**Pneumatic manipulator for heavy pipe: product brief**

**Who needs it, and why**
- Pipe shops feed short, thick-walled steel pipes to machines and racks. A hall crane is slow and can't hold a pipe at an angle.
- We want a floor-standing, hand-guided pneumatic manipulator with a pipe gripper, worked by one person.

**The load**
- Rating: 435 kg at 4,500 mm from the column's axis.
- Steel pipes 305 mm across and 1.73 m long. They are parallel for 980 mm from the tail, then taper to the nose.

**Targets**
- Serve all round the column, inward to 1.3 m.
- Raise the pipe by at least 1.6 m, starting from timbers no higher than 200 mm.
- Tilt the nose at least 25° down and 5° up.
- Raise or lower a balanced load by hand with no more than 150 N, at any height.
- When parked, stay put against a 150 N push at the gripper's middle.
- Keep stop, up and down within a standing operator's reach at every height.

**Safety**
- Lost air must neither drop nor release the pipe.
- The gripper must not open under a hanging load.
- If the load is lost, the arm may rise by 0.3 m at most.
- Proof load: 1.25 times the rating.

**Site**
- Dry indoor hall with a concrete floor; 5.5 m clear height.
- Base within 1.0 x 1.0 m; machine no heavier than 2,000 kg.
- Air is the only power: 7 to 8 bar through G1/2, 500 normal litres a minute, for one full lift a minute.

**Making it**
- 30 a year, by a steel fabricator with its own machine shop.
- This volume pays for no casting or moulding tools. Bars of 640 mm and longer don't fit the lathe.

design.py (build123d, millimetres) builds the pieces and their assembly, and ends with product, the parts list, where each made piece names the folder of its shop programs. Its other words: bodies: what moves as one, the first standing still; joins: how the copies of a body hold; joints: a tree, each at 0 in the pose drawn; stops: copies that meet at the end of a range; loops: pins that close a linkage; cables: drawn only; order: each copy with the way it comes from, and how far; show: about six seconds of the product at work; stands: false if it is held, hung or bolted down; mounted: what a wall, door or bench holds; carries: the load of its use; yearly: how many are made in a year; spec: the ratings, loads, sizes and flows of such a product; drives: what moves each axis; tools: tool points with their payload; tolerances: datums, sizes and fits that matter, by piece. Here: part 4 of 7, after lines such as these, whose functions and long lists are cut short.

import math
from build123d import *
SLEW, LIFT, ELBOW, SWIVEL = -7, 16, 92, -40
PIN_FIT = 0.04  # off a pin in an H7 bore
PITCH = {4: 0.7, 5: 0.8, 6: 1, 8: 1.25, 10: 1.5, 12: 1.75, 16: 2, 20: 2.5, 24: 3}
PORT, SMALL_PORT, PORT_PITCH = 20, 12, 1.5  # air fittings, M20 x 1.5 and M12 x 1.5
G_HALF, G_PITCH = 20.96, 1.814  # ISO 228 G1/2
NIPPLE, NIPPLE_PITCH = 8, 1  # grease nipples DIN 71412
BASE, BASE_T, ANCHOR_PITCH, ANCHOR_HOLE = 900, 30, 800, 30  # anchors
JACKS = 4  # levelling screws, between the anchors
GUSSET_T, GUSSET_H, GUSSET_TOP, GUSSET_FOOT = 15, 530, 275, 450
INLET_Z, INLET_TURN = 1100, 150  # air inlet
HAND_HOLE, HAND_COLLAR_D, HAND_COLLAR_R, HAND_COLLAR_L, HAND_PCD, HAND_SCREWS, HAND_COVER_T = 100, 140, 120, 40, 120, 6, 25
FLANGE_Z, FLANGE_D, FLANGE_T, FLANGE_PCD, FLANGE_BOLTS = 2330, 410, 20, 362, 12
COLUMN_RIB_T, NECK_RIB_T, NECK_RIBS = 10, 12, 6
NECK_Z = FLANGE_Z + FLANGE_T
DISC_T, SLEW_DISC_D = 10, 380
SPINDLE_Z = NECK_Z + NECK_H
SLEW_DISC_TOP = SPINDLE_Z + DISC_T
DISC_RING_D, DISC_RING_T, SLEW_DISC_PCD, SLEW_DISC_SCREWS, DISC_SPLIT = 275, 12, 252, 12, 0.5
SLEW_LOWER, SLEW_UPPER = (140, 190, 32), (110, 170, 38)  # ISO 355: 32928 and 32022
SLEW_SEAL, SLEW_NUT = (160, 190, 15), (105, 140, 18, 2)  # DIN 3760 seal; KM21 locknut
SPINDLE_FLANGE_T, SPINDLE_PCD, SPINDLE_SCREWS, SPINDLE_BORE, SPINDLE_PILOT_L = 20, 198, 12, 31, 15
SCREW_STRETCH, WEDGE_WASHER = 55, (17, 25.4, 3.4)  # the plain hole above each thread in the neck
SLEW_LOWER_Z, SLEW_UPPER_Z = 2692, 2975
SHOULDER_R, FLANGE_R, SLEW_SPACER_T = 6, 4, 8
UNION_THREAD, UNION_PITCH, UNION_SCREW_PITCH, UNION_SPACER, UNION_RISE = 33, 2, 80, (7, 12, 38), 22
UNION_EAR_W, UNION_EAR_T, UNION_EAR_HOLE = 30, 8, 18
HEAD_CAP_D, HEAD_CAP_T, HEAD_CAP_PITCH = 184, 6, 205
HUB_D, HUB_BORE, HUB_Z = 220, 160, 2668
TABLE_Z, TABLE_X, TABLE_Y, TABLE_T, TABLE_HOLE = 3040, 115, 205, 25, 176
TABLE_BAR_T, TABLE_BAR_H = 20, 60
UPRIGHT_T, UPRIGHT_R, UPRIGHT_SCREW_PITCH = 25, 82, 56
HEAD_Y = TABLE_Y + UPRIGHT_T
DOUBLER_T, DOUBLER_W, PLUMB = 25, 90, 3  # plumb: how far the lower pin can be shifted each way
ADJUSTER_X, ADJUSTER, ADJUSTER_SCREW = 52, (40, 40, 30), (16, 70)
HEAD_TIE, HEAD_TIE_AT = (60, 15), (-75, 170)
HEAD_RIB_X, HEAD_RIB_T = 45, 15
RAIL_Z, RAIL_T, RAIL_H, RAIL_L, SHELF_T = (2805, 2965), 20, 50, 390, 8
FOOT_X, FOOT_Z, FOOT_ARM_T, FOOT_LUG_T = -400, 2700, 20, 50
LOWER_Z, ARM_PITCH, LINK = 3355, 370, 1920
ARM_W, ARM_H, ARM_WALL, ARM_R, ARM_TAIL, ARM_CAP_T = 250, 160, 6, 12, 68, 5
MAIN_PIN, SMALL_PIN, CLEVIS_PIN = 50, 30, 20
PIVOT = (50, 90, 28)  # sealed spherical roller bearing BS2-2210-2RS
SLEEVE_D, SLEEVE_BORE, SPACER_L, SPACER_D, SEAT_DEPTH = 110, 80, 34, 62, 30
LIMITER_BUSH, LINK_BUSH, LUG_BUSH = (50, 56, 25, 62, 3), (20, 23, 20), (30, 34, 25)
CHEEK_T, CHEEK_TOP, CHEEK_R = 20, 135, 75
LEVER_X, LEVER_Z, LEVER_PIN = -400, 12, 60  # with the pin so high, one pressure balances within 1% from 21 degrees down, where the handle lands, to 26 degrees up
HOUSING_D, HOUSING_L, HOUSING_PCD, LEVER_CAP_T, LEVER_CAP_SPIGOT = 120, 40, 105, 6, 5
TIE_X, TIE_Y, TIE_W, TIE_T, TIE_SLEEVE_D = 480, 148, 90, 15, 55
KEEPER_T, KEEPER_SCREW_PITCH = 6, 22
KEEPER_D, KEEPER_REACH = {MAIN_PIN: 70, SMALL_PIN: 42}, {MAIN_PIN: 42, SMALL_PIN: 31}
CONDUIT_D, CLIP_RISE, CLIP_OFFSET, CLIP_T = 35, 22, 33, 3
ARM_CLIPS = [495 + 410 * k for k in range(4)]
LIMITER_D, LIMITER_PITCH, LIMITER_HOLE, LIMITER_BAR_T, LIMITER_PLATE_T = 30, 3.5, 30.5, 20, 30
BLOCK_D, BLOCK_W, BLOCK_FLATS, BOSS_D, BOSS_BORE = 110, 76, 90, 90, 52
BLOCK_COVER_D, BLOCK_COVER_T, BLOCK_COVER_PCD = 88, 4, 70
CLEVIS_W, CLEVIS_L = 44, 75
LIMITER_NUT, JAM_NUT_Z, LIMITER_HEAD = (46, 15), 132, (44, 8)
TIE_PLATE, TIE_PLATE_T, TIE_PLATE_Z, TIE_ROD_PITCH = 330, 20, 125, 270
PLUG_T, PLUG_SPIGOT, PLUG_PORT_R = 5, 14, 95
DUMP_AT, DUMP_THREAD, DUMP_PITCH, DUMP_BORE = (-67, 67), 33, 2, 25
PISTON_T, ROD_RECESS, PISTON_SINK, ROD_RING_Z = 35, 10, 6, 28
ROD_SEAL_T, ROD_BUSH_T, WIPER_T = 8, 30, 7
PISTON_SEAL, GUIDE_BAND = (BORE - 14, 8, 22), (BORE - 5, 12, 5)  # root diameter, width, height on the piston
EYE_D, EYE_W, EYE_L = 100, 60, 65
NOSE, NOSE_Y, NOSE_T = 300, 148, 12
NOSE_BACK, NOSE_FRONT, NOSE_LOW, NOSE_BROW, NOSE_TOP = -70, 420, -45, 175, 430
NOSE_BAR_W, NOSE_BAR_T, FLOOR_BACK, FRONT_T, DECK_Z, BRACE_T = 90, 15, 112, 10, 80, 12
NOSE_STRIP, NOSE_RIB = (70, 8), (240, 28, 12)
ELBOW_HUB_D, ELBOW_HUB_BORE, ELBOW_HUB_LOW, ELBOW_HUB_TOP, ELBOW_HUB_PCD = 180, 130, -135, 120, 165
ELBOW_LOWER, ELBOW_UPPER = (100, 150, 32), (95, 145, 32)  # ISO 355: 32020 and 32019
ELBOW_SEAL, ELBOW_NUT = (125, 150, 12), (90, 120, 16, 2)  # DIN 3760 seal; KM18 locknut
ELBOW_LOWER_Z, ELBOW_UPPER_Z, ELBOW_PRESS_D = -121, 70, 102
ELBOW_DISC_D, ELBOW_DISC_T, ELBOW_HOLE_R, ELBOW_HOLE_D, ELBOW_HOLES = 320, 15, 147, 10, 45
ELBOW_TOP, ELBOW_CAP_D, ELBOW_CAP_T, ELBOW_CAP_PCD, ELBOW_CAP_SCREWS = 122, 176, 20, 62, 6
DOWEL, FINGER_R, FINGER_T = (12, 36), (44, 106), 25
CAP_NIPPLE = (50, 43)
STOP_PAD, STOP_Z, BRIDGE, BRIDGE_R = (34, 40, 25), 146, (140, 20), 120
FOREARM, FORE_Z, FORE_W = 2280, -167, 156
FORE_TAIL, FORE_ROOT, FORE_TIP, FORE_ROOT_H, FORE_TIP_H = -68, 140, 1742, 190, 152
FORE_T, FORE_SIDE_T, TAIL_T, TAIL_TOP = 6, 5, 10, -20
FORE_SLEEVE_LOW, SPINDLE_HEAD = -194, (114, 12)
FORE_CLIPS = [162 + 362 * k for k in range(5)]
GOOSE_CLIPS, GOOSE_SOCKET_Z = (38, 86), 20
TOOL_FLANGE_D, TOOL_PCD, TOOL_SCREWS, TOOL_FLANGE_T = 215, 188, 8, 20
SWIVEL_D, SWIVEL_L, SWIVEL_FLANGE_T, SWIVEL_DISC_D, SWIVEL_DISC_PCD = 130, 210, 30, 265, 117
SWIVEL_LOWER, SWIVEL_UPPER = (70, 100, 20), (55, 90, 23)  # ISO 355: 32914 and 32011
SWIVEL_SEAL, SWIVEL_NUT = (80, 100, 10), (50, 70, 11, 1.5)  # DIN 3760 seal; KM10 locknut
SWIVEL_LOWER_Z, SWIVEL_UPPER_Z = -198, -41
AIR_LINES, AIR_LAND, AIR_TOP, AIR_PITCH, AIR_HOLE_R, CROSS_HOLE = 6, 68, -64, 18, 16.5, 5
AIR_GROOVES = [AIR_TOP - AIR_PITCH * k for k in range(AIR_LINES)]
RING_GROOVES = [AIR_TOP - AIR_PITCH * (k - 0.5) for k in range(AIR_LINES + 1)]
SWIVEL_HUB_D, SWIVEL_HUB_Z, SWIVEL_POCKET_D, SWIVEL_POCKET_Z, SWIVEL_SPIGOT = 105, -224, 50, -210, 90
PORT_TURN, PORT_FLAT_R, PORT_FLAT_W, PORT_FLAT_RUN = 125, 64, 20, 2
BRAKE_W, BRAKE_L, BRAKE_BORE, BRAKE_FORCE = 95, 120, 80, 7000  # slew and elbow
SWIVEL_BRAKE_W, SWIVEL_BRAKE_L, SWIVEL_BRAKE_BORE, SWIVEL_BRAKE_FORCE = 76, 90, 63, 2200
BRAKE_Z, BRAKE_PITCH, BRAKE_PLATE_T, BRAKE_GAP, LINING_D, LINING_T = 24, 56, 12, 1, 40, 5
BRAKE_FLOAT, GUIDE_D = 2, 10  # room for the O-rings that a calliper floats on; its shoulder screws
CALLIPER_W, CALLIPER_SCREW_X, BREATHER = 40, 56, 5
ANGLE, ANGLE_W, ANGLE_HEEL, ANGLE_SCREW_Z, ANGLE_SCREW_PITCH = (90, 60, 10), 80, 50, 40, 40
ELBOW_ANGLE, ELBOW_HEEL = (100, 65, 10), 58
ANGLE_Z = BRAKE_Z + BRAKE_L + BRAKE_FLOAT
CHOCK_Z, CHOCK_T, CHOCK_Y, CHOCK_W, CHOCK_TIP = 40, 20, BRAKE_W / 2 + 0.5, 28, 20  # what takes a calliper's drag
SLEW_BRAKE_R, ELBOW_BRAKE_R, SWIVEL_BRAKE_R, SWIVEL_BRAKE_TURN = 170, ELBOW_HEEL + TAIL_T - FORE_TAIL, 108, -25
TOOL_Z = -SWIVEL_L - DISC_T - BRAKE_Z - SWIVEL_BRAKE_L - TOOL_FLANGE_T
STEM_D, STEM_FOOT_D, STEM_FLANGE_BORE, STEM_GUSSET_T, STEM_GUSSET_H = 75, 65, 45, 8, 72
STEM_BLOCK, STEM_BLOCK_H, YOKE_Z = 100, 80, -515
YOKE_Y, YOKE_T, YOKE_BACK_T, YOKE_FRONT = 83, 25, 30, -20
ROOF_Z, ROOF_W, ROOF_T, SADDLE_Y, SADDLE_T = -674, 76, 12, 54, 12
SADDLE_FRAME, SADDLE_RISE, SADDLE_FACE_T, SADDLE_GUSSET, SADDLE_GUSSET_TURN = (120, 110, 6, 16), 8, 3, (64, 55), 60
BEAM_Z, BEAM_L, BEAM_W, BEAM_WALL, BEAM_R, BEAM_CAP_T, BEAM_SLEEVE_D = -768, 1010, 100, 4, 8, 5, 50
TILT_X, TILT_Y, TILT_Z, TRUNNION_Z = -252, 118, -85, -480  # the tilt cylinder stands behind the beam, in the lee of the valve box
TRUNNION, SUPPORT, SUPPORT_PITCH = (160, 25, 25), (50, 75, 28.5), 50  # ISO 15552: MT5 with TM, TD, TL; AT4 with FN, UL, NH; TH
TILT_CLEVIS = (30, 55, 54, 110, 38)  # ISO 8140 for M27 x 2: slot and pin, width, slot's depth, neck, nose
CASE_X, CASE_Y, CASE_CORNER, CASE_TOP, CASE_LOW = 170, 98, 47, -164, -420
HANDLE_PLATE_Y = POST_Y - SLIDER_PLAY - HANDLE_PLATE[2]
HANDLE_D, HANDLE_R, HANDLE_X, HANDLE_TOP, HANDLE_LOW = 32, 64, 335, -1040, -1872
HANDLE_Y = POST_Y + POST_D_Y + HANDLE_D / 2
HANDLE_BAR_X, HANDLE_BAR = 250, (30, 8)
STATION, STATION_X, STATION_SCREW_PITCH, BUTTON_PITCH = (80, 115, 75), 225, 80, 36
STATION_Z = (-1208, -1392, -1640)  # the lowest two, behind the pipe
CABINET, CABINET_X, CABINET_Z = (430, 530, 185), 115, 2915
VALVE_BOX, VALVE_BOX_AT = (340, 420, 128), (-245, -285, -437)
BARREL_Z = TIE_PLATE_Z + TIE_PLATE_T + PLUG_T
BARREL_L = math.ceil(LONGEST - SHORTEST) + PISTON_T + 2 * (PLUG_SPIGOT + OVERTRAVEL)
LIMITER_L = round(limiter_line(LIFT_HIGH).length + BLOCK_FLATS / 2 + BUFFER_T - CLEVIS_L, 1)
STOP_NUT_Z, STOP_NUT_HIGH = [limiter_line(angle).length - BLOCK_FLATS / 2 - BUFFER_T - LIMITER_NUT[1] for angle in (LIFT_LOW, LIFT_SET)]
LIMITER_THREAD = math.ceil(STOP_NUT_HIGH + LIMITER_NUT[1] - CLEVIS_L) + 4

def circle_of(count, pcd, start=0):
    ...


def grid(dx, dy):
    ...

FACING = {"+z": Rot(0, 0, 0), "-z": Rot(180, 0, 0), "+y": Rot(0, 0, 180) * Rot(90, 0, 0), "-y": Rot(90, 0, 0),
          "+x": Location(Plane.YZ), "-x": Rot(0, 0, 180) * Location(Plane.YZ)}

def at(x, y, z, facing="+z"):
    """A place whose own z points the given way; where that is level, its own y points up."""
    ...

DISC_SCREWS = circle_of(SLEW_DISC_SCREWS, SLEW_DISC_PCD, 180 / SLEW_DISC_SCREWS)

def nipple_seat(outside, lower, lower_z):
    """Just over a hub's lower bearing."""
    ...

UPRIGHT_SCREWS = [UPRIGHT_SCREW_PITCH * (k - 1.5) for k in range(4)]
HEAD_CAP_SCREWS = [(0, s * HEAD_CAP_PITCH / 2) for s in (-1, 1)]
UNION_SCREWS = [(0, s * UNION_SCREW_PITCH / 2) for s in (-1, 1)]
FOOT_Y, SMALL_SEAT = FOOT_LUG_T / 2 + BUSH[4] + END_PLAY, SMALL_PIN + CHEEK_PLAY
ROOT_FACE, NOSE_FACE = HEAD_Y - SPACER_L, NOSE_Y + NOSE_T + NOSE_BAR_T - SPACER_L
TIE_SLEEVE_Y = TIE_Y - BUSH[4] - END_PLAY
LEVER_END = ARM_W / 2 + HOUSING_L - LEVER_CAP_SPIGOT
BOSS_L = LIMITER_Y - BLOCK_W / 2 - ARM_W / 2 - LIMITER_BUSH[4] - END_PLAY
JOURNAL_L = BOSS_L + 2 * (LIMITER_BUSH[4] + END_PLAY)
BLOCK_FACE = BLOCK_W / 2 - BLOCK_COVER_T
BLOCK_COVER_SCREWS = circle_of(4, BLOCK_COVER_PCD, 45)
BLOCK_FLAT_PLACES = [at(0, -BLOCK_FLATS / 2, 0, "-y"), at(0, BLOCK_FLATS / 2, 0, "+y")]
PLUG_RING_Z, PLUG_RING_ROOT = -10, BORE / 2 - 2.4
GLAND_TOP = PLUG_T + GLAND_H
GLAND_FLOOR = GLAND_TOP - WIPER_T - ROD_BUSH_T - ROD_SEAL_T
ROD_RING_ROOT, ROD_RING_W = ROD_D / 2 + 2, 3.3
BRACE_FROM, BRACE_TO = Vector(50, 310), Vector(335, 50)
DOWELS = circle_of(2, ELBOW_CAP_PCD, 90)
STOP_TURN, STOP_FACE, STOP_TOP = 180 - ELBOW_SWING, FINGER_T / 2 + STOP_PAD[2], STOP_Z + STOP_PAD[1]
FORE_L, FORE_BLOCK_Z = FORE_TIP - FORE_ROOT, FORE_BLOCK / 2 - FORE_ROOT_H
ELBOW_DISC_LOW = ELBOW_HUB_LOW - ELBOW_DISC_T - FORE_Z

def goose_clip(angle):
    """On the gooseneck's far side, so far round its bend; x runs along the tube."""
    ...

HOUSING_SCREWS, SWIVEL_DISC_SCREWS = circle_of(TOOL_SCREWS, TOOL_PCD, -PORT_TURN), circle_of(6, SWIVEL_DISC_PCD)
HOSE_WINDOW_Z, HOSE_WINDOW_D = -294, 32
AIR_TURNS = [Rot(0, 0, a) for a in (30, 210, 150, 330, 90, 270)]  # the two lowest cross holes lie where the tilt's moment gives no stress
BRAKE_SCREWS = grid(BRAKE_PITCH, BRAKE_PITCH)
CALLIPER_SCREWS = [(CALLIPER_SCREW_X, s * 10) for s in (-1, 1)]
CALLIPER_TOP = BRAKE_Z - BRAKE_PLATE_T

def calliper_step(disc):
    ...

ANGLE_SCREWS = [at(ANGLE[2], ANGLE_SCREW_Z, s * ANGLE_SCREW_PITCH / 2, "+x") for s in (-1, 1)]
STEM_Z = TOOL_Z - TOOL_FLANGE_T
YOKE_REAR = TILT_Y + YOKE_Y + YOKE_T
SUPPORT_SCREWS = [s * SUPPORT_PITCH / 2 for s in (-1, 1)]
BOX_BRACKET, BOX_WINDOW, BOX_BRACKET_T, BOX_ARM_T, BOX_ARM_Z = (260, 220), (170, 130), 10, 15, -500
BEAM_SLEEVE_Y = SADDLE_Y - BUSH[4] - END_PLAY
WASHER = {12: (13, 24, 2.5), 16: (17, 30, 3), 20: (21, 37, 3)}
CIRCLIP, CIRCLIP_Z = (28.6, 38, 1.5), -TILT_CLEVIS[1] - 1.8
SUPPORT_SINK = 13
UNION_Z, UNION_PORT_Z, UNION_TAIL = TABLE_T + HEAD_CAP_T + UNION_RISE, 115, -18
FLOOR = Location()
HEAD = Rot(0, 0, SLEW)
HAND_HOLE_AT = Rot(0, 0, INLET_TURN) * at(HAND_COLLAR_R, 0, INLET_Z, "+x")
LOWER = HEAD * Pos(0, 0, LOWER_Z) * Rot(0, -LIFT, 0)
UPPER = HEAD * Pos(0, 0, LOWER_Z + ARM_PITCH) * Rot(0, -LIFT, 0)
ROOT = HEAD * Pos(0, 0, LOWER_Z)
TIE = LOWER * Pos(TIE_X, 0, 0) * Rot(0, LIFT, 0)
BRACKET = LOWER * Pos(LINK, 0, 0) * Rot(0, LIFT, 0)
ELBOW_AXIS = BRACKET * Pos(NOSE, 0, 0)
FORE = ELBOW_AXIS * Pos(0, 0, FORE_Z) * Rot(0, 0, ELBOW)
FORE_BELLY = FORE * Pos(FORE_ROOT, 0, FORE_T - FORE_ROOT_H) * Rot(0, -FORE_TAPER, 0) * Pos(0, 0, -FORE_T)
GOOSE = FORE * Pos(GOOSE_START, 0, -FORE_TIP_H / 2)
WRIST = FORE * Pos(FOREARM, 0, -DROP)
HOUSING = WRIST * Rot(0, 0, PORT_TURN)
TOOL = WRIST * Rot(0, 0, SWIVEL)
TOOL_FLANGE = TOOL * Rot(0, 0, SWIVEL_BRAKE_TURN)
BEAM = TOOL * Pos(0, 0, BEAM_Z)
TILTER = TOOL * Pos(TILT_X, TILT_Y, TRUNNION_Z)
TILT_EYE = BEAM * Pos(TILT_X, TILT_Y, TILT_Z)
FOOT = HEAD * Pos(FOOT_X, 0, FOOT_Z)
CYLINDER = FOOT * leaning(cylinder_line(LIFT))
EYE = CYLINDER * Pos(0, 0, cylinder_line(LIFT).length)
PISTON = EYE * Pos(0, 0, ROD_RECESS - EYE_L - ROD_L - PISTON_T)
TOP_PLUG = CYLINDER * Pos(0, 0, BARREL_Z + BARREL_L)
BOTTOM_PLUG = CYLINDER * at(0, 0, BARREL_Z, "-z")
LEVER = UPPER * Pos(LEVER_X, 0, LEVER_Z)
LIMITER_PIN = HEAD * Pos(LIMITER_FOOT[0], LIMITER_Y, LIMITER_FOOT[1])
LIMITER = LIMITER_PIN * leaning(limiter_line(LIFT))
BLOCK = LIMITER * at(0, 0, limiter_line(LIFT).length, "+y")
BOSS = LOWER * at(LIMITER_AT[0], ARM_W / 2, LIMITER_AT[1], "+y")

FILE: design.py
BRAKES = {"slew": ("head", HEAD * Pos(SLEW_BRAKE_R, 0, SLEW_DISC_TOP)),
          "elbow": ("forearm", FORE * Rot(0, 0, 180) * at(ELBOW_BRAKE_R, 0, ELBOW_DISC_LOW, "-z")),
          "swivel": ("tool", TOOL_FLANGE * at(SWIVEL_BRAKE_R, 0, -SWIVEL_L - DISC_T, "-z"))}
CALLIPERS = [BRAKES["slew"], BRAKES["elbow"]]
CABINET_BACK = HEAD * at(CABINET_X, -HEAD_Y - RAIL_T, CABINET_Z, "-y")
VALVE_BOX_BACK = TOOL * at(*VALVE_BOX_AT, "-x")
BOXES = [("head", CABINET_BACK, CABINET), ("tool", VALVE_BOX_BACK, VALVE_BOX)]

HANDLE = TOOL * at(0, HANDLE_Y, (HANDLE_TOP + HANDLE_LOW) / 2, "-y")
STATIONS = [TOOL * at(s * STATION_X, HANDLE_Y - HANDLE_BAR[1] / 2, STATION_Z[level], "+y") * Rot(0, 0, 90 - 90 * s) for s, level in ((1, 0), (1, 1), (-1, 1), (-1, 2), (1, 2))]


# ================================================================ pieces and their places
PIECES, COPIES = {}, {}
S355, S235, DC01, C45, CRMO = "structural steel S355", "mild steel S235", "steel DC01", "steel C45", "alloy steel 42CrMo4"
SHAFT, ALU, NBR = "hardened shaft steel", "aluminium 6061-T6", "rubber NBR"
BLUE, GREY, SILVER, BEIGE, BLACK = "#0b6cd4 paint", "#b2b4b6 paint", "#cbc8c0 paint", "#dad3c6 paint", "#1c1c1c paint"
ZINC, DARK, STEEL, PLASTIC, RUBBER, YELLOW = "zinc steel", "blackened steel", "steel", "black plastic", "black rubber", "#d9a81e rubber"


def on(body, frame, *places):
    return [(body, frame * p) for p in places or [Location()]]


def stand(name, entry, groups):
    PIECES[name] = entry
    for k, spot in enumerate(spot for group in groups for spot in group):
        COPIES[f"{name}-{k + 1}"] = spot


def made(name, material, finish, *groups, folder=None, **more):
    stand(name, {"folder": folder or name.lower().replace(" ", "_"), "material": material, "finish": finish, **more}, groups)


def bought(name, what, *groups, **more):
    stand(name, {"bought": what, **more}, groups)


def every(name, share=0, of=1):
    """A piece's copies, or one of so many equal shares of them."""
    names = [c for c in COPIES if c.rpartition("-")[0] == name]
    return names[share * len(names) // of:(share + 1) * len(names) // of]


def spots(name):
    return [COPIES[c] for c in every(name)]


def with_each(name, *places):
    """Places that go with each copy of a piece, on its body."""
    return [(body, frame * p) for body, frame in spots(name) for p in places or [Location()]]


def copies(name, shape):
    return [place * shape for _, place in spots(name)]


def over(points, z, facing="+z"):
    return [at(x, y, z, facing) for x, y in points]


def around(points, z, facing="+z"):
    """Places whose own x points away from the middle."""
    return [Pos(x, y, z) * Rot(0, 0, math.degrees(math.atan2(y, x))) * FACING[facing] for x, y in points]


def radial(count, thickness, z, start=0):
    return [Rot(0, 0, start + 360 * k / count) * at(0, thickness / 2, z, "-y") for k in range(count)]


def flanking(y, thickness, x=0, z=0):
    """Two like plates, from y outward on each side."""
    return [at(x, y + thickness, z, "-y"), at(x, -y, z, "-y")]


def outward(y, x=0, z=0, turn=0):
    """Two places that face outward on each side; turn points their own y toward +x."""
    return [at(x, y, z, "+y") * Rot(0, 0, turn), at(x, -y, z, "-y") * Rot(0, 0, -turn)]


def male(d, pitch, start, end):
    return {"male": True, "d": d, "pitch": pitch, "from": [0, 0, start], "to": [0, 0, end]}


def female(d, pitch, start, end, x=0, y=0):
    return {"male": False, "d": d, "pitch": pitch, "from": [x, y, start], "to": [x, y, end]}


def tapered_bearing(name, code, size, grams, cone_body, cup_body, place):
    what = f"tapered roller bearing {code}, {size[0]} x {size[1]} x {size[2]}"
    bought(f"{name} cone", what, on(cone_body, place), material="bearing steel 100Cr6", finish=STEEL, grams=round(0.65 * grams))
    bought(f"{name} cup", what, on(cup_body, place), material="bearing steel 100Cr6", finish=STEEL, grams=round(0.35 * grams))


def lip_seal(name, size, body, place):
    bought(name, f"shaft seal DIN 3760 A {size[0]} x {size[1]} x {size[2]} NBR", on(body, place), material=NBR, finish=RUBBER)


def locknut(name, code, size, body, place):
    bought(name, f"bearing nut with locking screw, M{size[0]} x {size[3]}, sizes of {code}", on(body, place), material=C45, finish=DARK, threads=[female(size[0], size[3], 0, size[2])])


# ---- column
made("Base plate", S355, BLUE, on("column", FLOOR))
made("Column", S355, BLUE, on("column", Rot(0, 0, INLET_TURN) * Pos(0, 0, BASE_T)))
made("Base gusset", S355, BLUE, on("column", FLOOR, *radial(4, GUSSET_T, BASE_T, 45)))
made("Column flange", S355, BLUE, on("column", Pos(0, 0, FLANGE_Z - FLANGE_T)))
made("Column rib", S355, BLUE, on("column", FLOOR, *radial(FLANGE_BOLTS, COLUMN_RIB_T, FLANGE_Z - FLANGE_T, 180 / FLANGE_BOLTS)))
bought("Anchor", "bonded anchor M27 with nut and washer", on("column", FLOOR, *over(grid(ANCHOR_PITCH, ANCHOR_PITCH), BASE_T)), material=C45, finish=ZINC)
bought("Levelling screw", "ISO4017 M20x60", on("column", FLOOR, *over(circle_of(JACKS, ANCHOR_PITCH), 60)))
made("Hand collar", S355, BLUE, on("column", HAND_HOLE_AT))
made("Hand cover", S235, BLUE, on("column", HAND_HOLE_AT * Pos(0, 0, HAND_COLLAR_L)))
bought("Hand cover screw", "ISO4762 M8x40", with_each("Hand cover", *over(circle_of(HAND_SCREWS, HAND_PCD), HAND_COVER_T)))
bought("Air inlet", "lockable venting ball valve G1/2, 16 bar", with_each("Hand cover", Pos(0, 0, HAND_COVER_T)), material="brass CW617N", finish="nickel",
       threads=[male(G_HALF, G_PITCH, 0, -12), female(G_HALF, G_PITCH, 48, 62)])
made("Neck flange", S355, GREY, on("column", Pos(0, 0, FLANGE_Z)), folder="column_flange")
made("Neck", S355, GREY, on("column", Pos(0, 0, NECK_Z)))
made("Neck rib", S355, GREY, on("column", FLOOR, *radial(NECK_RIBS, NECK_RIB_T, NECK_Z, 3 * 180 / FLANGE_BOLTS)))
bought("Flange bolt", "ISO4017 M20x70", on("column", FLOOR, *around(circle_of(FLANGE_BOLTS, FLANGE_PCD), NECK_Z)), finish=DARK)
bought("Flange washer", "ISO7089 M20", with_each("Flange bolt", at(0, 0, -2 * FLANGE_T, "-z")))
bought("Flange nut", "ISO4032 M20", with_each("Flange washer", Pos(0, 0, WASHER[20][2])))
made("Disc ring", S355, GREY, on("column", Pos(0, 0, SPINDLE_Z - DISC_RING_T)))
made("Slew disc", S355, ZINC, on("column", Pos(0, 0, SPINDLE_Z), Rot(0, 0, 0), Rot(0, 0, 180)))
bought("Slew disc screw, thread lock", "ISO10642 M8x20", on("column", FLOOR, *over(DISC_SCREWS, SLEW_DISC_TOP)))
made("Slew spindle", CRMO, STEEL, on("column", Pos(0, 0, SPINDLE_Z)))
bought("Spindle washer", "wedge-locking washer pair for M16, 17 x 25.4 x 3.4", on("column", FLOOR, *around(circle_of(SPINDLE_SCREWS, SPINDLE_PCD), SPINDLE_Z + SPINDLE_FLANGE_T)),
       material=C45, finish=ZINC)
# Class 10.9, at 280 N m. A ring spanner goes in from the side, between the heads and the hub, to check them on the finished machine
bought("Spindle screw", "ISO4017 M16x110", with_each("Spindle washer", Pos(0, 0, WEDGE_WASHER[2])))
made("Slew spacer", C45, STEEL, on("column", Pos(0, 0, SLEW_LOWER_Z - SLEW_SPACER_T)))
lip_seal("Slew seal", SLEW_SEAL, "head", Pos(0, 0, HUB_Z + 1))
tapered_bearing("Slew lower", 32928, SLEW_LOWER, 2550, "column", "head", Pos(0, 0, SLEW_LOWER_Z))
tapered_bearing("Slew upper", 32022, SLEW_UPPER, 3050, "column", "head", at(0, 0, SLEW_UPPER_Z + SLEW_UPPER[2], "-z"))
locknut("Slew locknut", "KM21", SLEW_NUT, "column", Pos(0, 0, SLEW_UPPER_Z + SLEW_UPPER[2]))
UNION = "rotary air union G1/2, 10 bar, rotor M33 x 2"
bought("Union stem", UNION, on("column", Pos(0, 0, TABLE_Z)), material="stainless steel 303", finish=STEEL,
       threads=[male(UNION_THREAD, UNION_PITCH, 0, UNION_TAIL), female(G_HALF, G_PITCH, UNION_TAIL, UNION_TAIL + 14)])
bought("Union body", UNION, on("head", HEAD * Pos(0, 0, TABLE_Z)), material=ALU, finish=BLACK)
bought("Hose end", "push-in fitting G1/2 with sealing ring, for 16 mm tube", with_each("Hand cover", FACING["-z"]), with_each("Union stem", at(0, 0, UNION_TAIL, "-z")),
       material="brass CW617N", finish="nickel", threads=[male(G_HALF, G_PITCH, 0, -10)])

# ---- head
made("Head hub", S355, GREY, on("head", HEAD * Pos(0, 0, HUB_Z) * Rot(0, 0, 90)))
made("Table", S355, GREY, on("head", HEAD * Pos(0, 0, TABLE_Z)))
made("Table bar", S355, GREY, on("head", HEAD, *[Rot(0, 0, a) * at(TABLE_X - TABLE_BAR_T, 0, TABLE_Z + TABLE_T + TABLE_BAR_H / 2, "+x") for a in (0, 180)]))
made("Upright", S355, GREY, on("head", ROOT, *outward(TABLE_Y)))
bought("Upright screw", "ISO4762 M12x45", with_each("Upright", *over([(x, TABLE_Z + TABLE_T / 2 - LOWER_Z) for x in UPRIGHT_SCREWS], UPRIGHT_T)))
made("Head tie", S355, GREY, on("head", ROOT * at(HEAD_TIE_AT[0], 0, HEAD_TIE_AT[1], "+x")))
made("Doubler", S355, GREY, on("head", ROOT, *outward(HEAD_Y)))
made("Adjuster block", S355, GREY, with_each("Doubler", Pos(ADJUSTER_X + ADJUSTER[0] / 2, 0, 0), Rot(0, 0, 180) * Pos(ADJUSTER_X + ADJUSTER[0] / 2, 0, 0)))
bought("Adjuster screw, thread lock", "ISO4017 M16x70", with_each("Adjuster block", at(DOUBLER_W / 2 + ADJUSTER_SCREW[1] - ADJUSTER_X - ADJUSTER[0] / 2, 0, ADJUSTER[2] / 2, "+x")))
bought("Adjuster nut", "ISO4032 M16", with_each("Adjuster block", at(ADJUSTER[0] / 2, 0, ADJUSTER[2] / 2, "+x")))
made("Head rib", S355, GREY, on("head", HEAD, *[Rot(0, 0, a) * at(x, 0, TABLE_Z, "+x") for a in (0, 180) for x in (HEAD_RIB_X, -HEAD_RIB_X - HEAD_RIB_T)]))
made("Cabinet rail", S355, GREY, on("head", HEAD, *[at(CABINET_X, -HEAD_Y, z, "-y") for z in RAIL_Z]))
made("Cabinet shelf", S355, GREY, on("head", HEAD, *[Pos(0, 0, z + RAIL_H / 2 - SHELF_T) for z in RAIL_Z]))
made("Foot arm", S355, GREY, on("head", FOOT, *flanking(FOOT_Y, FOOT_ARM_T)))
made("Limiter bar", S355, GREY, on("head", LIMITER_PIN * at(0, LIMITER_BAR_T / 2, 0, "-y")))
made("Brake seat", S355, GREY, on("head", HEAD * at(HUB_D / 2, 0, SLEW_DISC_TOP + ANGLE_Z + ANGLE[1] / 2, "+x")))
made("Slew chock", S355, GREY, on("head", BRAKES["slew"][1] * Pos(0, 0, CHOCK_Z)))
made("Head cap", S235, ZINC, on("head", HEAD * Pos(0, 0, TABLE_Z + TABLE_T)))
bought("Head cap screw", "ISO4762 M8x20", with_each("Head cap", *over(HEAD_CAP_SCREWS, HEAD_CAP_T)))
made("Union spacer", S235, ZINC, with_each("Head cap", *over(UNION_SCREWS, HEAD_CAP_T)))
bought("Union screw", "ISO4762 M6x45", with_each("Union spacer", Pos(0, 0, UNION_SPACER[2])))
bought("Union bush", "rubber grommet 12 x 18", with_each("Union body", *over(UNION_SCREWS, UNION_Z + UNION_EAR_T)), material=NBR, finish=RUBBER)

# ---- parallelogram
ARMS = [("lower arm", LOWER), ("upper arm", UPPER)]
made("Lower arm", S355, GREY, on("lower arm", LOWER))
made("Upper arm", S355, GREY, on("upper arm", UPPER))
made("Arm cap", S355, GREY, *[on(b, f, at(-ARM_TAIL, 0, 0, "-x"), at(LINK + ARM_TAIL, 0, 0, "+x")) for b, f in ARMS])
made("Root sleeve", S355, GREY, *[on(b, f * FACING["+y"]) for b, f in ARMS])
made("Nose sleeve", S355, GREY, *[on(b, f * at(LINK, 0, 0, "+y")) for b, f in ARMS])
made("Tie sleeve", S355, GREY, *[on(b, f * at(TIE_X, -TIE_SLEEVE_Y, 0, "+y")) for b, f in ARMS])
made("Lower boss", S355, GREY, on("lower arm", LOWER, *outward(ARM_W / 2)))
made("Limiter plate", S355, GREY, on("lower arm", BOSS))
made("Limiter boss", S355, GREY, on("lower arm", BOSS))
made("Lever cheek", S355, GREY, on("upper arm", UPPER, *flanking(ARM_W / 2, CHEEK_T)))
made("Hump", S355, GREY, on("upper arm", UPPER * at(0, ARM_W / 2, 0, "-y")))
made("Upper boss", S355, GREY, on("upper arm", UPPER, *outward(ARM_W / 2 + CHEEK_T)))
made("Lever housing", S355, GREY, on("upper arm", LEVER, *outward(ARM_W / 2)))
made("Lever cap", S235, DARK, with_each("Lever housing", Pos(0, 0, HOUSING_L)))
bought("Lever cap screw", "ISO7380 M6x16", with_each("Lever cap", *over(circle_of(4, HOUSING_PCD, 45), LEVER_CAP_T)))
PIVOTS = [("lower arm", "head", LOWER, ROOT_FACE), ("lower arm", "elbow bracket", LOWER * Pos(LINK, 0, 0), NOSE_FACE),
          ("upper arm", "head", UPPER, ROOT_FACE), ("upper arm", "elbow bracket", UPPER * Pos(LINK, 0, 0), NOSE_FACE), ("upper arm", "piston", LEVER, LEVER_END)]
ROLLER = "sealed spherical roller bearing BS2-2210-2RS, 50 x 90 x 28"
bought("Pivot outer ring", ROLLER, *[on(b, f, *outward(y - PIVOT[2])) for b, _, f, y in PIVOTS], material="bearing steel 100Cr6", finish=STEEL, grams=270)
bought("Pivot inner ring", ROLLER, *[on(b, f, *outward(y - PIVOT[2])) for _, b, f, y in PIVOTS], material="bearing steel 100Cr6", finish=STEEL, grams=430)
made("Pivot spacer", C45, ZINC, *[on(b, f, *outward(y)) for _, b, f, y in PIVOTS[:4]])
LEVELS = (0, ARM_PITCH)
made("Root pin", CRMO, STEEL, on("head", ROOT, *[at(0, -HEAD_Y - DOUBLER_T, z, "+y") for z in LEVELS]))
made("Nose pin", CRMO, STEEL, on("elbow bracket", BRACKET, *[at(0, -NOSE_FACE - SPACER_L, z, "+y") for z in LEVELS]))
made("Tie link", S355, GREY, on("tie links", TIE, *outward(TIE_Y)))
made("Tie pin", CRMO, STEEL, on("tie links", TIE, *[at(0, -TIE_Y - TIE_T, z, "+y") for z in LEVELS]))
made("Foot pin", CRMO, STEEL, on("head", FOOT * at(0, -FOOT_Y - FOOT_ARM_T, 0, "+y")))
made("Lever pin", CRMO, STEEL, on("piston", EYE * FACING["+y"]))

# ---- stroke limiter
LIMITER_TOP = CLEVIS_L + LIMITER_L
made("Limiter block", CRMO, DARK, on("limiter block", BLOCK))
made("Block cover", S235, ZINC, on("limiter block", BLOCK * Pos(0, 0, BLOCK_FACE)))
bought("Block cover screw", "ISO7380 M6x12", with_each("Block cover", *over(BLOCK_COVER_SCREWS, BLOCK_COVER_T)), finish=DARK)
made("Block washer", S235, DARK, on("limiter block", BLOCK * at(0, 0, -BLOCK_W / 2 - JOURNAL_L, "-z")))
bought("Block screw, thread lock", "ISO7380 M10x25", with_each("Block washer", Pos(0, 0, KEEPER_T)))
made("Limiter rod", C45, DARK, on("limiter rod", LIMITER * Pos(0, 0, CLEVIS_L)), threads=[male(LIMITER_D, LIMITER_PITCH, 0, LIMITER_THREAD)])
bought("Limiter clevis", "clevis 20 x 40 with M16 stud, set with thread lock", on("limiter rod", LIMITER), material=C45, finish=DARK, threads=[male(16, 2, CLEVIS_L, CLEVIS_L + 28)])
made("Limiter head", C45, ZINC, on("limiter rod", LIMITER * at(0, 0, LIMITER_TOP + LIMITER_HEAD[1], "-z")))
bought("Limiter bolt, thread lock", "ISO4017 M16x35", with_each("Limiter head", FACING["-z"]))
LOCKING_NUT = {"material": C45, "finish": ZINC, "threads": [female(LIMITER_D, LIMITER_PITCH, 0, LIMITER_NUT[1])]}
# Each nut locks itself on the thread; the lower one is run up behind the other once a raised stop has been set
bought("Stop nut", "all-metal self-locking thin nut M30, 15 high", on("stop nut", LIMITER * Pos(0, 0, STOP_NUT_Z)), **LOCKING_NUT)
bought("Jam nut", "all-metal self-locking thin nut M30, 15 high", on("jam nut", LIMITER * Pos(0, 0, JAM_NUT_Z)), **LOCKING_NUT)
bought("Limiter buffer", "polyurethane buffer ring 36 x 44 x 10, 90 Shore A", with_each("Limiter block", *BLOCK_FLAT_PLACES), material="TPU", finish=RUBBER)

# ---- lift cylinder
TIE_RODS, TIE_ROD_L = grid(TIE_ROD_PITCH, TIE_ROD_PITCH), 640
made("Cylinder foot", S355, GREY, on("lift cylinder", CYLINDER * at(0, FOOT_LUG_T / 2, 0, "-y")))
made("Bottom plate", S355, GREY, on("lift cylinder", CYLINDER * Pos(0, 0, TIE_PLATE_Z)))
made("Bottom plug", ALU, GREY, on("lift cylinder", BOTTOM_PLUG))
made("Barrel", S355, GREY, on("lift cylinder", CYLINDER * Pos(0, 0, BARREL_Z)))
made("Top plug", ALU, GREY, on("lift cylinder", TOP_PLUG))
made("Top plate", S355, GREY, on("lift cylinder", TOP_PLUG * Pos(0, 0, PLUG_T)))
bought("Plug ring", "ORING 315x3", with_each("Bottom plug", Pos(0, 0, PLUG_RING_Z + 2)), with_each("Top plug", Pos(0, 0, PLUG_RING_Z + 2)), material=NBR)
bought("Tie rod", f"ROD M16x{TIE_ROD_L}", on("lift cylinder", CYLINDER, *over(TIE_RODS, BARREL_Z + (BARREL_L + TIE_ROD_L) / 2)))
bought("Tie rod nut", "ISO4032 M16", with_each("Bottom plate", *over(TIE_RODS, 0, "-z")), with_each("Top plate", *over(TIE_RODS, TIE_PLATE_T)))
bought("Rod seal", "rod seal 50 x 58 x 7 NBR", on("lift cylinder", TOP_PLUG * at(0, 0, GLAND_FLOOR + ROD_SEAL_T - 1, "-z")), material=NBR, finish=RUBBER)
bought("Rod bush", "bronze bush 50 x 58 x 30", on("lift cylinder", TOP_PLUG * Pos(0, 0, GLAND_FLOOR + ROD_SEAL_T)), material="sintered bronze", finish="bronze")
bought("Rod wiper", "rod wiper 50 x 58 x 7 NBR", on("lift cylinder", TOP_PLUG * Pos(0, 0, GLAND_TOP - WIPER_T)), material=NBR, finish=RUBBER)
bought("Blocking valve", "air-piloted blocking valve with hose-burst poppet, shut without pilot, stud M20 x 1.5 with sealing ring",
       on("lift cylinder", TOP_PLUG * Pos(0, -PLUG_PORT_R, PLUG_T) * Rot(0, 0, 180)), material="brass CW617N", finish="nickel", threads=[male(PORT, PORT_PITCH, 0, -14)])
bought("Set down valve", "adjustable pressure-sensing 3/2 valve, open under its setting, with a gauge port behind a 1 mm orifice, stud M12 x 1.5 with sealing ring",
       on("lift cylinder", TOP_PLUG * Pos(-PLUG_PORT_R, 0, PLUG_T) * Rot(0, 0, 210)), material=ALU, finish=BLACK, threads=[male(SMALL_PORT, PORT_PITCH, 0, -10)])
bought("Dump valve", "air-piloted poppet valve of 25 bore with silencer, shut without pilot and under 3.9 bar, stud M33 x 2 with sealing ring",
       on("lift cylinder", TOP_PLUG * Pos(*DUMP_AT, PLUG_T) * Rot(0, 0, 200)), material=ALU, finish="aluminium", threads=[male(DUMP_THREAD, DUMP_PITCH, 0, -16)])
bought("Silencer", "silencer M20 x 1.5", on("lift cylinder", BOTTOM_PLUG * Pos(0, PLUG_PORT_R, PLUG_T)), material="sintered bronze", finish="bronze", threads=[male(PORT, PORT_PITCH, 0, -14)])
made("Piston", ALU, "aluminium", on("piston", PISTON))
bought("Piston seal", "low-friction piston seal 320 x 306 NBR", on("piston", PISTON * Pos(0, 0, PISTON_SEAL[2] + 0.2)), material=NBR, finish=RUBBER)
# The guide band is a split strip that is wrapped into its groove; drawn closed
bought("Guide band", "PTFE guide band 320 x 12 x 2.5", on("piston", PISTON * Pos(0, 0, GUIDE_BAND[2] + 0.1)), material="PTFE", finish="#8a6a3a plastic", flexible=True)
made("Piston rod", SHAFT, "chrome", on("piston", PISTON * Pos(0, 0, PISTON_T - ROD_RECESS)))
bought("Piston ring", "ORING 49x2.5", on("piston", PISTON * Pos(0, 0, ROD_RING_Z + ROD_RING_W / 2)), material=NBR)
bought("Piston washer", "ISO7089 M20", on("piston", PISTON * at(0, 0, PISTON_SINK, "-z")))
bought("Piston screw, thread lock", "ISO4762 M20x55", with_each("Piston washer", Pos(0, 0, WASHER[20][2])))
bought("Rod eye", "rod eye 60 with M24 stud, set with thread lock", on("piston", EYE), material=C45, finish=DARK, threads=[male(24, 3, -EYE_L, -EYE_L - 40), female(10, 1.5, LEVER_PIN / 2, EYE_D / 2)])
bought("Eye set screw", "ISO4026 M10x20", on("piston", EYE * Pos(0, 0, (LEVER_PIN - PIN_FIT) / 2 + 20)))

# ---- elbow bracket and elbow
BRACE_TURN = math.degrees(math.atan2((BRACE_TO - BRACE_FROM).Y, (BRACE_TO - BRACE_FROM).X))
made("Nose side", S355, GREY, on("elbow bracket", BRACKET, *flanking(NOSE_Y, NOSE_T)))
made("Nose bar", S355, GREY, on("elbow bracket", BRACKET, *outward(NOSE_Y + NOSE_T)))
made("Nose rib", S355, GREY, with_each("Nose bar", at(-NOSE_RIB[2] / 2, ARM_PITCH / 2, NOSE_BAR_T, "+x")))
made("Nose brace", S355, GREY, on("elbow bracket", BRACKET, *[Pos(BRACE_FROM.X, s * (NOSE_Y + NOSE_T), BRACE_FROM.Y) * Rot(0, -BRACE_TURN, 0) * at(0, 0, -s * BRACE_T / 2, way)
                                                               for s, way in ((1, "+z"), (-1, "-z"))]))
made("Nose floor", S355, GREY, on("elbow bracket", BRACKET * Pos(0, 0, NOSE_LOW)))
made("Nose deck", S355, GREY, on("elbow bracket", BRACKET * Pos(0, 0, DECK_Z)))
made("Nose front", S355, GREY, on("elbow bracket", BRACKET * at(NOSE_FRONT - FRONT_T, 0, (NOSE_BROW + NOSE_LOW + NOSE_T) / 2, "+x")))
made("Nose strip", S355, GREY, on("elbow bracket", BRACKET * at(NOSE_FRONT, 0, NOSE_BROW - NOSE_STRIP[0] / 2, "+x")))
made("Elbow hub", S355, GREY, on("elbow bracket", ELBOW_AXIS * Pos(0, 0, ELBOW_HUB_LOW) * Rot(0, 0, 180)))
bought("Grease nipple", "grease nipple DIN 71412 M8 x 1", with_each("Head hub", nipple_seat(HUB_D, SLEW_LOWER, SLEW_LOWER_Z - HUB_Z)),
       with_each("Elbow hub", nipple_seat(ELBOW_HUB_D, ELBOW_LOWER, ELBOW_LOWER_Z - ELBOW_HUB_LOW)), on("forearm", FORE * Pos(*CAP_NIPPLE, ELBOW_TOP + ELBOW_CAP_T - FORE_Z)),
       material=C45, finish=ZINC, threads=[male(NIPPLE, NIPPLE_PITCH, 0, -5.5)])
made("Elbow disc", S355, ZINC, on("elbow bracket", ELBOW_AXIS * at(0, 0, ELBOW_HUB_LOW, "-z")))
bought("Elbow disc screw", "ISO10642 M6x25", with_each("Elbow disc", *over(circle_of(6, ELBOW_HUB_PCD), ELBOW_DISC_T)))
made("Stop bridge", S355, GREY, on("elbow bracket", ELBOW_AXIS * at(-BRIDGE_R, 0, (STOP_TOP + DECK_Z + NOSE_T) / 2, "-x")))
made("Elbow stop", S355, GREY, on("elbow bracket", ELBOW_AXIS * Pos(0, 0, STOP_Z) * Rot(0, 0, 180)))
bought("Stop pad", "polyurethane buffer pad 34 x 40 x 25, 90 Shore A",
       with_each("Elbow stop", *[Rot(0, 0, s * STOP_TURN) * at(FINGER_R[1] - STOP_PAD[0] / 2, -s * STOP_FACE, STOP_PAD[1] / 2, side) for s, side in ((1, "+y"), (-1, "-y"))]),
       material="TPU", finish=RUBBER)
bought("Dust ring", "felt ring 155 x 174 x 3", on("elbow bracket", ELBOW_AXIS * Pos(0, 0, ELBOW_HUB_TOP)), material="felt", finish="#6a6660 plastic")
made("Elbow cap", S355, GREY, on("forearm", FORE * Pos(0, 0, ELBOW_TOP - FORE_Z)))
bought("Elbow cap screw", "ISO4762 M10x35", with_each("Elbow cap", *over(circle_of(ELBOW_CAP_SCREWS, ELBOW_CAP_PCD), ELBOW_CAP_T)))
made("Stop finger", S355, GREY, with_each("Elbow cap", at(sum(FINGER_R) / 2, FINGER_T / 2, (ELBOW_CAP_T + STOP_TOP - ELBOW_TOP) / 2, "-y")))
bought("Cap dowel", "pull dowel pin DIN 7979 D 12 x 36, tapped M6", with_each("Elbow cap", *over(DOWELS, ELBOW_CAP_T - DOWEL[1])), material="bearing steel 100Cr6", finish=STEEL)
lip_seal("Elbow seal", ELBOW_SEAL, "elbow bracket", ELBOW_AXIS * Pos(0, 0, ELBOW_HUB_LOW + 1))
tapered_bearing("Elbow lower", 32020, ELBOW_LOWER, 1900, "forearm", "elbow bracket", ELBOW_AXIS * Pos(0, 0, ELBOW_LOWER_Z))
tapered_bearing("Elbow upper", 32019, ELBOW_UPPER, 1800, "forearm", "elbow bracket", ELBOW_AXIS * at(0, 0, ELBOW_UPPER_Z + ELBOW_UPPER[2], "-z"))
locknut("Elbow locknut", "KM18", ELBOW_NUT, "forearm", ELBOW_AXIS * Pos(0, 0, ELBOW_UPPER_Z + ELBOW_UPPER[2]))
made("Elbow spindle", CRMO, GREY, on("forearm", ELBOW_AXIS * Rot(0, 0, ELBOW)))

# ---- forearm
made("Forearm sleeve", S355, GREY, on("forearm", FORE * Pos(0, 0, FORE_SLEEVE_LOW)))
made("Forearm block", S355, GREY, on("forearm", FORE * Pos(0, 0, FORE_BLOCK_Z)))
made("Forearm root", S355, GREY, on("forearm", FORE * at(FORE_ROOT, 0, 0, "-x")))
made("Forearm top", S355, GREY, on("forearm", FORE * Pos(FORE_ROOT, 0, -FORE_T)))
made("Forearm bottom", S355, GREY, on("forearm", FORE_BELLY))
made("Forearm side", S355, GREY, on("forearm", FORE, *flanking(FORE_W / 2 - FORE_SIDE_T, FORE_SIDE_T)))
made("Forearm tail", S355, GREY, on("forearm", FORE * at(FORE_TAIL, 0, 0, "-x")))
made("Elbow chock", S355, GREY, on("forearm", BRAKES["elbow"][1], Pos(0, 0, CHOCK_Z), at(0, 0, CHOCK_Z + CHOCK_T, "-z")))
made("Forearm tip", S355, GREY, on("forearm", FORE * at(FORE_TIP, 0, -FORE_TIP_H / 2, "+x")))
made("Tongue", S355, GREY, on("forearm", FORE, Pos(FORE_TIP + FORE_T, 0, -FORE_T), at(FORE_TIP + FORE_T, 0, FORE_T - FORE_TIP_H, "-z")))
made("Gooseneck", S355, GREY, on("forearm", GOOSE))
made("Gooseneck flange", S355, GREY, on("forearm", WRIST))
CLIPS = (on("lower arm", LOWER, *[at(x, CLIP_OFFSET, -ARM_H / 2, "-z") for x in ARM_CLIPS]) + on("forearm", FORE_BELLY, *[at(x - FORE_ROOT, CLIP_OFFSET, 0, "-z") for x in FORE_CLIPS])
         + on("forearm", GOOSE, *[goose_clip(a) * Rot(0, 0, 180) for a in GOOSE_CLIPS]))
bought("Conduit clip", "conduit clip 35", CLIPS, material="PA6", finish=PLASTIC)
bought("Clip screw", "ISO7380 M6x10", with_each("Conduit clip", Pos(0, 0, CLIP_T)), finish=DARK)

# ---- swivel
made("Swivel housing", C45, ZINC, on("forearm", HOUSING))
bought("Housing screw", "ISO4762 M12x55", on("forearm", WRIST, *around(circle_of(TOOL_SCREWS, TOOL_PCD), -SWIVEL_FLANGE_T, "-z")), finish=DARK)
made("Swivel disc", S355, ZINC, on("forearm", HOUSING * at(0, 0, -SWIVEL_L, "-z")))
bought("Disc screw", "ISO10642 M6x20", with_each("Swivel disc", *over(SWIVEL_DISC_SCREWS, DISC_T)))
lip_seal("Swivel seal", SWIVEL_SEAL, "forearm", WRIST * Pos(0, 0, 1 - SWIVEL_L))
tapered_bearing("Swivel lower", 32914, SWIVEL_LOWER, 480, "tool", "forearm", WRIST * Pos(0, 0, SWIVEL_LOWER_Z))
tapered_bearing("Swivel upper", 32011, SWIVEL_UPPER, 550, "tool", "forearm", WRIST * at(0, 0, SWIVEL_UPPER_Z + SWIVEL_UPPER[2], "-z"))
locknut("Swivel locknut", "KM10", SWIVEL_NUT, "tool", TOOL * Pos(0, 0, SWIVEL_UPPER_Z + SWIVEL_UPPER[2]))
made("Swivel shaft", S355, BLUE, on("tool", TOOL))
made("Swivel flange", S355, BLUE, on("tool", TOOL_FLANGE * at(0, 0, TOOL_Z + TOOL_FLANGE_T, "-z")))
bought("Swivel ring", "ORING 67x3", on("forearm", HOUSING, *[Pos(0, 0, z) for z in RING_GROOVES]), material=NBR)

bought("Grommet", "rubber grommet 32", on("tool", TOOL * at(-SWIVEL_HUB_D / 2, 0, HOSE_WINDOW_Z, "-x")), material=NBR, finish=RUBBER)
bought("Air fitting", "push-in fitting M12 x 1.5 with sealing ring and hex socket, for 8 mm tube", on("forearm", HOUSING, *[at(PORT_FLAT_R, 0, z, "+x") for z in AIR_GROOVES]),
       on("tool", TOOL, *[turn * at(AIR_HOLE_R, 0, SWIVEL_POCKET_Z, "-z") for turn in AIR_TURNS]), material="brass CW617N", finish="nickel", threads=[male(SMALL_PORT, PORT_PITCH, 0, -10)])

# ---- brakes
BRAKE = "spring-applied brake cylinder, 7 kN, three pistons of 80, released by air from 5.5 bar"
SWIVEL_BRAKE = "spring-applied brake cylinder, 2.2 kN, two pistons of 63, released by air from 5.5 bar"


def brake_threads(length):
    return [female(8, 1.25, z, z + 20, x, y) for x, y in BRAKE_SCREWS for z in (BRAKE_Z, BRAKE_Z + length - 20)]


PADS = [(f"{axis} brake pad", f) for axis, (_, f) in BRAKES.items()]
bought("Brake cylinder", BRAKE, CALLIPERS, material=ALU, finish=BLACK, threads=brake_threads(BRAKE_L) + [female(BREATHER, PITCH[BREATHER], BRAKE_Z + BRAKE_L - 8, BRAKE_Z + BRAKE_L)])
bought("Brake breather", "long silencer M5", with_each("Brake cylinder", Pos(0, 0, BRAKE_Z + BRAKE_L)), material="sintered bronze", finish="bronze", threads=[male(BREATHER, PITCH[BREATHER], 0, -6)])
bought("Swivel brake cylinder", SWIVEL_BRAKE, [BRAKES["swivel"]], material=ALU, finish="aluminium", threads=brake_threads(SWIVEL_BRAKE_L))
bought("Brake piston", BRAKE, PADS[:2], material="stainless steel 303", finish=STEEL)
bought("Swivel brake piston", SWIVEL_BRAKE, PADS[2:], material="stainless steel 303", finish=STEEL)
bought("Brake lining", "brake lining 40 x 5", [(b, f * Pos(0, 0, BRAKE_GAP)) for b, f in PADS],
       [(b, f * Pos(0, 0, calliper_step(disc))) for (b, f), disc in zip(CALLIPERS, (DISC_T, ELBOW_DISC_T))], material="phenolic laminate", finish="#4a4038 plastic")
made("Brake plate", S355, DARK, with_each("Brake cylinder", Pos(0, 0, CALLIPER_TOP)))
made("Calliper", C45, DARK, CALLIPERS[:1])
made("Elbow calliper", C45, DARK, CALLIPERS[1:])
made("Brake angle", S235, DARK, on(*BRAKES["slew"], at(-ANGLE_HEEL, 0, ANGLE_Z, "-y")))
made("Elbow angle", S235, DARK, on(*BRAKES["elbow"], Pos(-ELBOW_HEEL, 0, ANGLE_Z + ELBOW_ANGLE[2]) * Rot(-90, 0, 0)))
bought("Brake plate screw", "ISO4762 M8x25", with_each("Brake cylinder", *over(BRAKE_SCREWS, CALLIPER_TOP, "-z")), finish=DARK)
bought("Calliper screw", "ISO4762 M8x25", with_each("Brake cylinder", *over(CALLIPER_SCREWS, BRAKE_Z)), finish=DARK)
# A calliper floats on four shoulder screws, so that both linings bite, and O-rings push it back; drawn as one body with its bracket
bought("Brake guide", "shoulder screw ISO 7379 10 x 12, M8", with_each("Brake cylinder", *over(BRAKE_SCREWS, ANGLE_Z + ANGLE[2])), material=CRMO, finish=DARK,
       threads=[male(8, 1.25, -ANGLE[2] - BRAKE_FLOAT, -ANGLE[2] - BRAKE_FLOAT - 13)])
bought("Guide ring", "ORING 10x2.65", with_each("Brake cylinder", *over(BRAKE_SCREWS, ANGLE_Z - BRAKE_FLOAT / 2)), material=NBR)
bought("Brake angle screw", "ISO4762 M10x20", with_each("Brake angle", *ANGLE_SCREWS), finish=DARK)
bought("Elbow angle screw, thread lock", "ISO10642 M8x20", with_each("Elbow angle", *ANGLE_SCREWS))
bought("Swivel brake screw", "ISO10642 M8x35", with_each("Swivel brake cylinder", *over(BRAKE_SCREWS, BRAKE_Z + SWIVEL_BRAKE_L + TOOL_FLANGE_T)))

# ---- gripper neck, tilt and crossbeam
made("Stem flange", S355, SILVER, on("tool", TOOL_FLANGE * Pos(0, 0, STEM_Z)))
bought("Stem screw", "ISO4762 M12x40", with_each("Stem flange", *around(circle_of(TOOL_SCREWS, TOOL_PCD), 0, "-z")))
made("Stem", S355, SILVER, on("tool", TOOL * Pos(0, 0, ROOF_Z)))
made("Stem gusset", S355, SILVER, on("tool", TOOL, *radial(4, STEM_GUSSET_T, STEM_Z)))
made("Stem block", S355, BLUE, on("tool", TOOL * Pos(0, 0, YOKE_Z - STEM_BLOCK_H / 2)))
made("Saddle roof", S355, SILVER, on("tool", TOOL * Pos(0, 0, ROOF_Z - ROOF_T)))
made("Saddle gusset", S355, SILVER, on("tool", TOOL, *[p for s in (-1, 1) for p in radial(2, STEM_GUSSET_T, ROOF_Z, s * SADDLE_GUSSET_TURN)]))
made("Saddle cheek", S355, SILVER, on("tool", BEAM, *outward(SADDLE_Y)))
made("Saddle frame", S355, SILVER, on("tool", BEAM, *outward(SADDLE_Y + SADDLE_T, 0, SADDLE_RISE)))
made("Saddle face", S355, SILVER, on("tool", BEAM * at(0, -SADDLE_Y - SADDLE_T, SADDLE_RISE, "-y")))
made("Yoke back", S355, BLUE, on("tool", TOOL * at(-STEM_BLOCK / 2, (YOKE_FRONT + YOKE_REAR) / 2, YOKE_Z, "-x")))
made("Yoke arm", S355, BLUE, on("tool", TILTER, *flanking(YOKE_Y, YOKE_T)))
made("Box arm", S355, BLUE, on("tool", TOOL * Pos(0, 0, BOX_ARM_Z)))
made("Box bracket", S355, BLUE, on("tool", VALVE_BOX_BACK * Pos(0, 0, -BOX_BRACKET_T)))
made("Handle arm", S355, BLUE, on("tool", TOOL * at(0, STEM_BLOCK / 2, YOKE_Z, "+y")))
made("Handle plate", S355, BLUE, on("tool", TOOL * at(0, HANDLE_PLATE_Y, YOKE_Z, "+y")))
made("Tilt pin", CRMO, STEEL, on("tool", BEAM * at(0, -SADDLE_Y - SADDLE_T, 0, "+y")))
bought("Trunnion support", "trunnion support ISO 15552 AT4 for 125 bore, with dry bush", on("tool", TILTER, *flanking(YOKE_Y + (YOKE_T - SUPPORT[2]) / 2, SUPPORT[2])), material=C45, finish=ZINC)
bought("Support screw", "ISO4762 M12x60", with_each("Trunnion support", *[at(SUPPORT_SINK - SUPPORT[0] / 2, y, SUPPORT[2] / 2, "-x") for y in SUPPORT_SCREWS]))
TILT_UNIT = "compact pneumatic cylinder, 125 bore x 180, with rod extension, trunnion flange MT5, clevis ISO 8140 and pilot check valves with hand release, 7 bar"
bought("Tilt cylinder", TILT_UNIT, on("tilt cylinder", TILTER), material=ALU, finish="aluminium", grams=7200)
bought("Tilt rod", TILT_UNIT, on("tilt rod", TILT_EYE), material=C45, finish=DARK, grams=5200)
made("Crossbeam", S355, SILVER, on("beam", BEAM))
made("Beam cap", S355, SILVER, on("beam", BEAM, at(-BEAM_L / 2, 0, 0, "-x"), at(BEAM_L / 2, 0, 0, "+x")))
made("Beam sleeve", S355, SILVER, on("beam", BEAM * at(0, -BEAM_SLEEVE_Y, 0, "+y")))
made("Lug foot", S355, BLUE, on("beam", BEAM * Pos(TILT_X, 0, CASE_TOP)))
made("Tilt lug", S355, BLUE, on("beam", TILT_EYE * at(0, LUG_BUSH[2] / 2, 0, "-y")))
bought("Lug bush", "PTFE-lined dry bush 30 x 34 x 25", with_each("Tilt lug"), material="phosphor bronze", finish="bronze")
bought("Tilt clevis pin", "headed clevis pin 30 for an ISO 8140 clevis", on("tilt rod", TILT_EYE * at(0, TILT_CLEVIS[1] / 2, 0, "+y")), material=C45, finish=ZINC)
bought("Circlip", "circlip DIN 471 30 x 1.5", with_each("Tilt clevis pin", Pos(0, 0, CIRCLIP_Z)), material="spring steel", finish=DARK, flexible=True)
made("Clevis pin", CRMO, ZINC, on("limiter rod", LIMITER * at(0, CLEVIS_W / 2, 0, "+y")))

# ---- bushes and keepers of the plain pivots
bought("Bush", "self-lubricating flanged bronze bush with graphite plugs, 30 x 36 x 22", *[on(b, f, *outward(TIE_SLEEVE_Y, TIE_X)) for b, f in ARMS],
       on("lift cylinder", CYLINDER, *outward(FOOT_LUG_T / 2)), on("beam", BEAM, *outward(BEAM_SLEEVE_Y)), material="phosphor bronze", finish="bronze")
bought("Limiter bush", "self-lubricating flanged bronze bush with graphite plugs, 50 x 56 x 25", on("lower arm", BOSS, Pos(0, 0, BOSS_L), FACING["-z"]), material="phosphor bronze", finish="bronze")
made("Main keeper", S235, DARK, *[on(b, f, *outward(y, 0, 0), *outward(y, 0, ARM_PITCH, 180))
                                  for b, f, y in (("head", ROOT, HEAD_Y + DOUBLER_T), ("elbow bracket", BRACKET, NOSE_FACE + SPACER_L))])
made("Small keeper", S235, DARK, on("tie links", TIE, *outward(TIE_Y + TIE_T), *outward(TIE_Y + TIE_T, 0, ARM_PITCH, 180)), on("head", FOOT, *outward(FOOT_Y + FOOT_ARM_T, turn=90)),
     on("tool", BEAM * at(0, SADDLE_Y + SADDLE_T, 0, "+y")))
KEEPERS = (("Main keeper", MAIN_PIN), ("Small keeper", SMALL_PIN))
bought("Pin screw, thread lock", "ISO7380 M10x25", *[with_each(name, Pos(0, 0, KEEPER_T)) for name, _ in KEEPERS])
bought("Keeper screw", "ISO7380 M6x16", *[with_each(name, *over([(s * KEEPER_SCREW_PITCH / 2, KEEPER_REACH[pin]) for s in (-1, 1)], KEEPER_T)) for name, pin in KEEPERS])
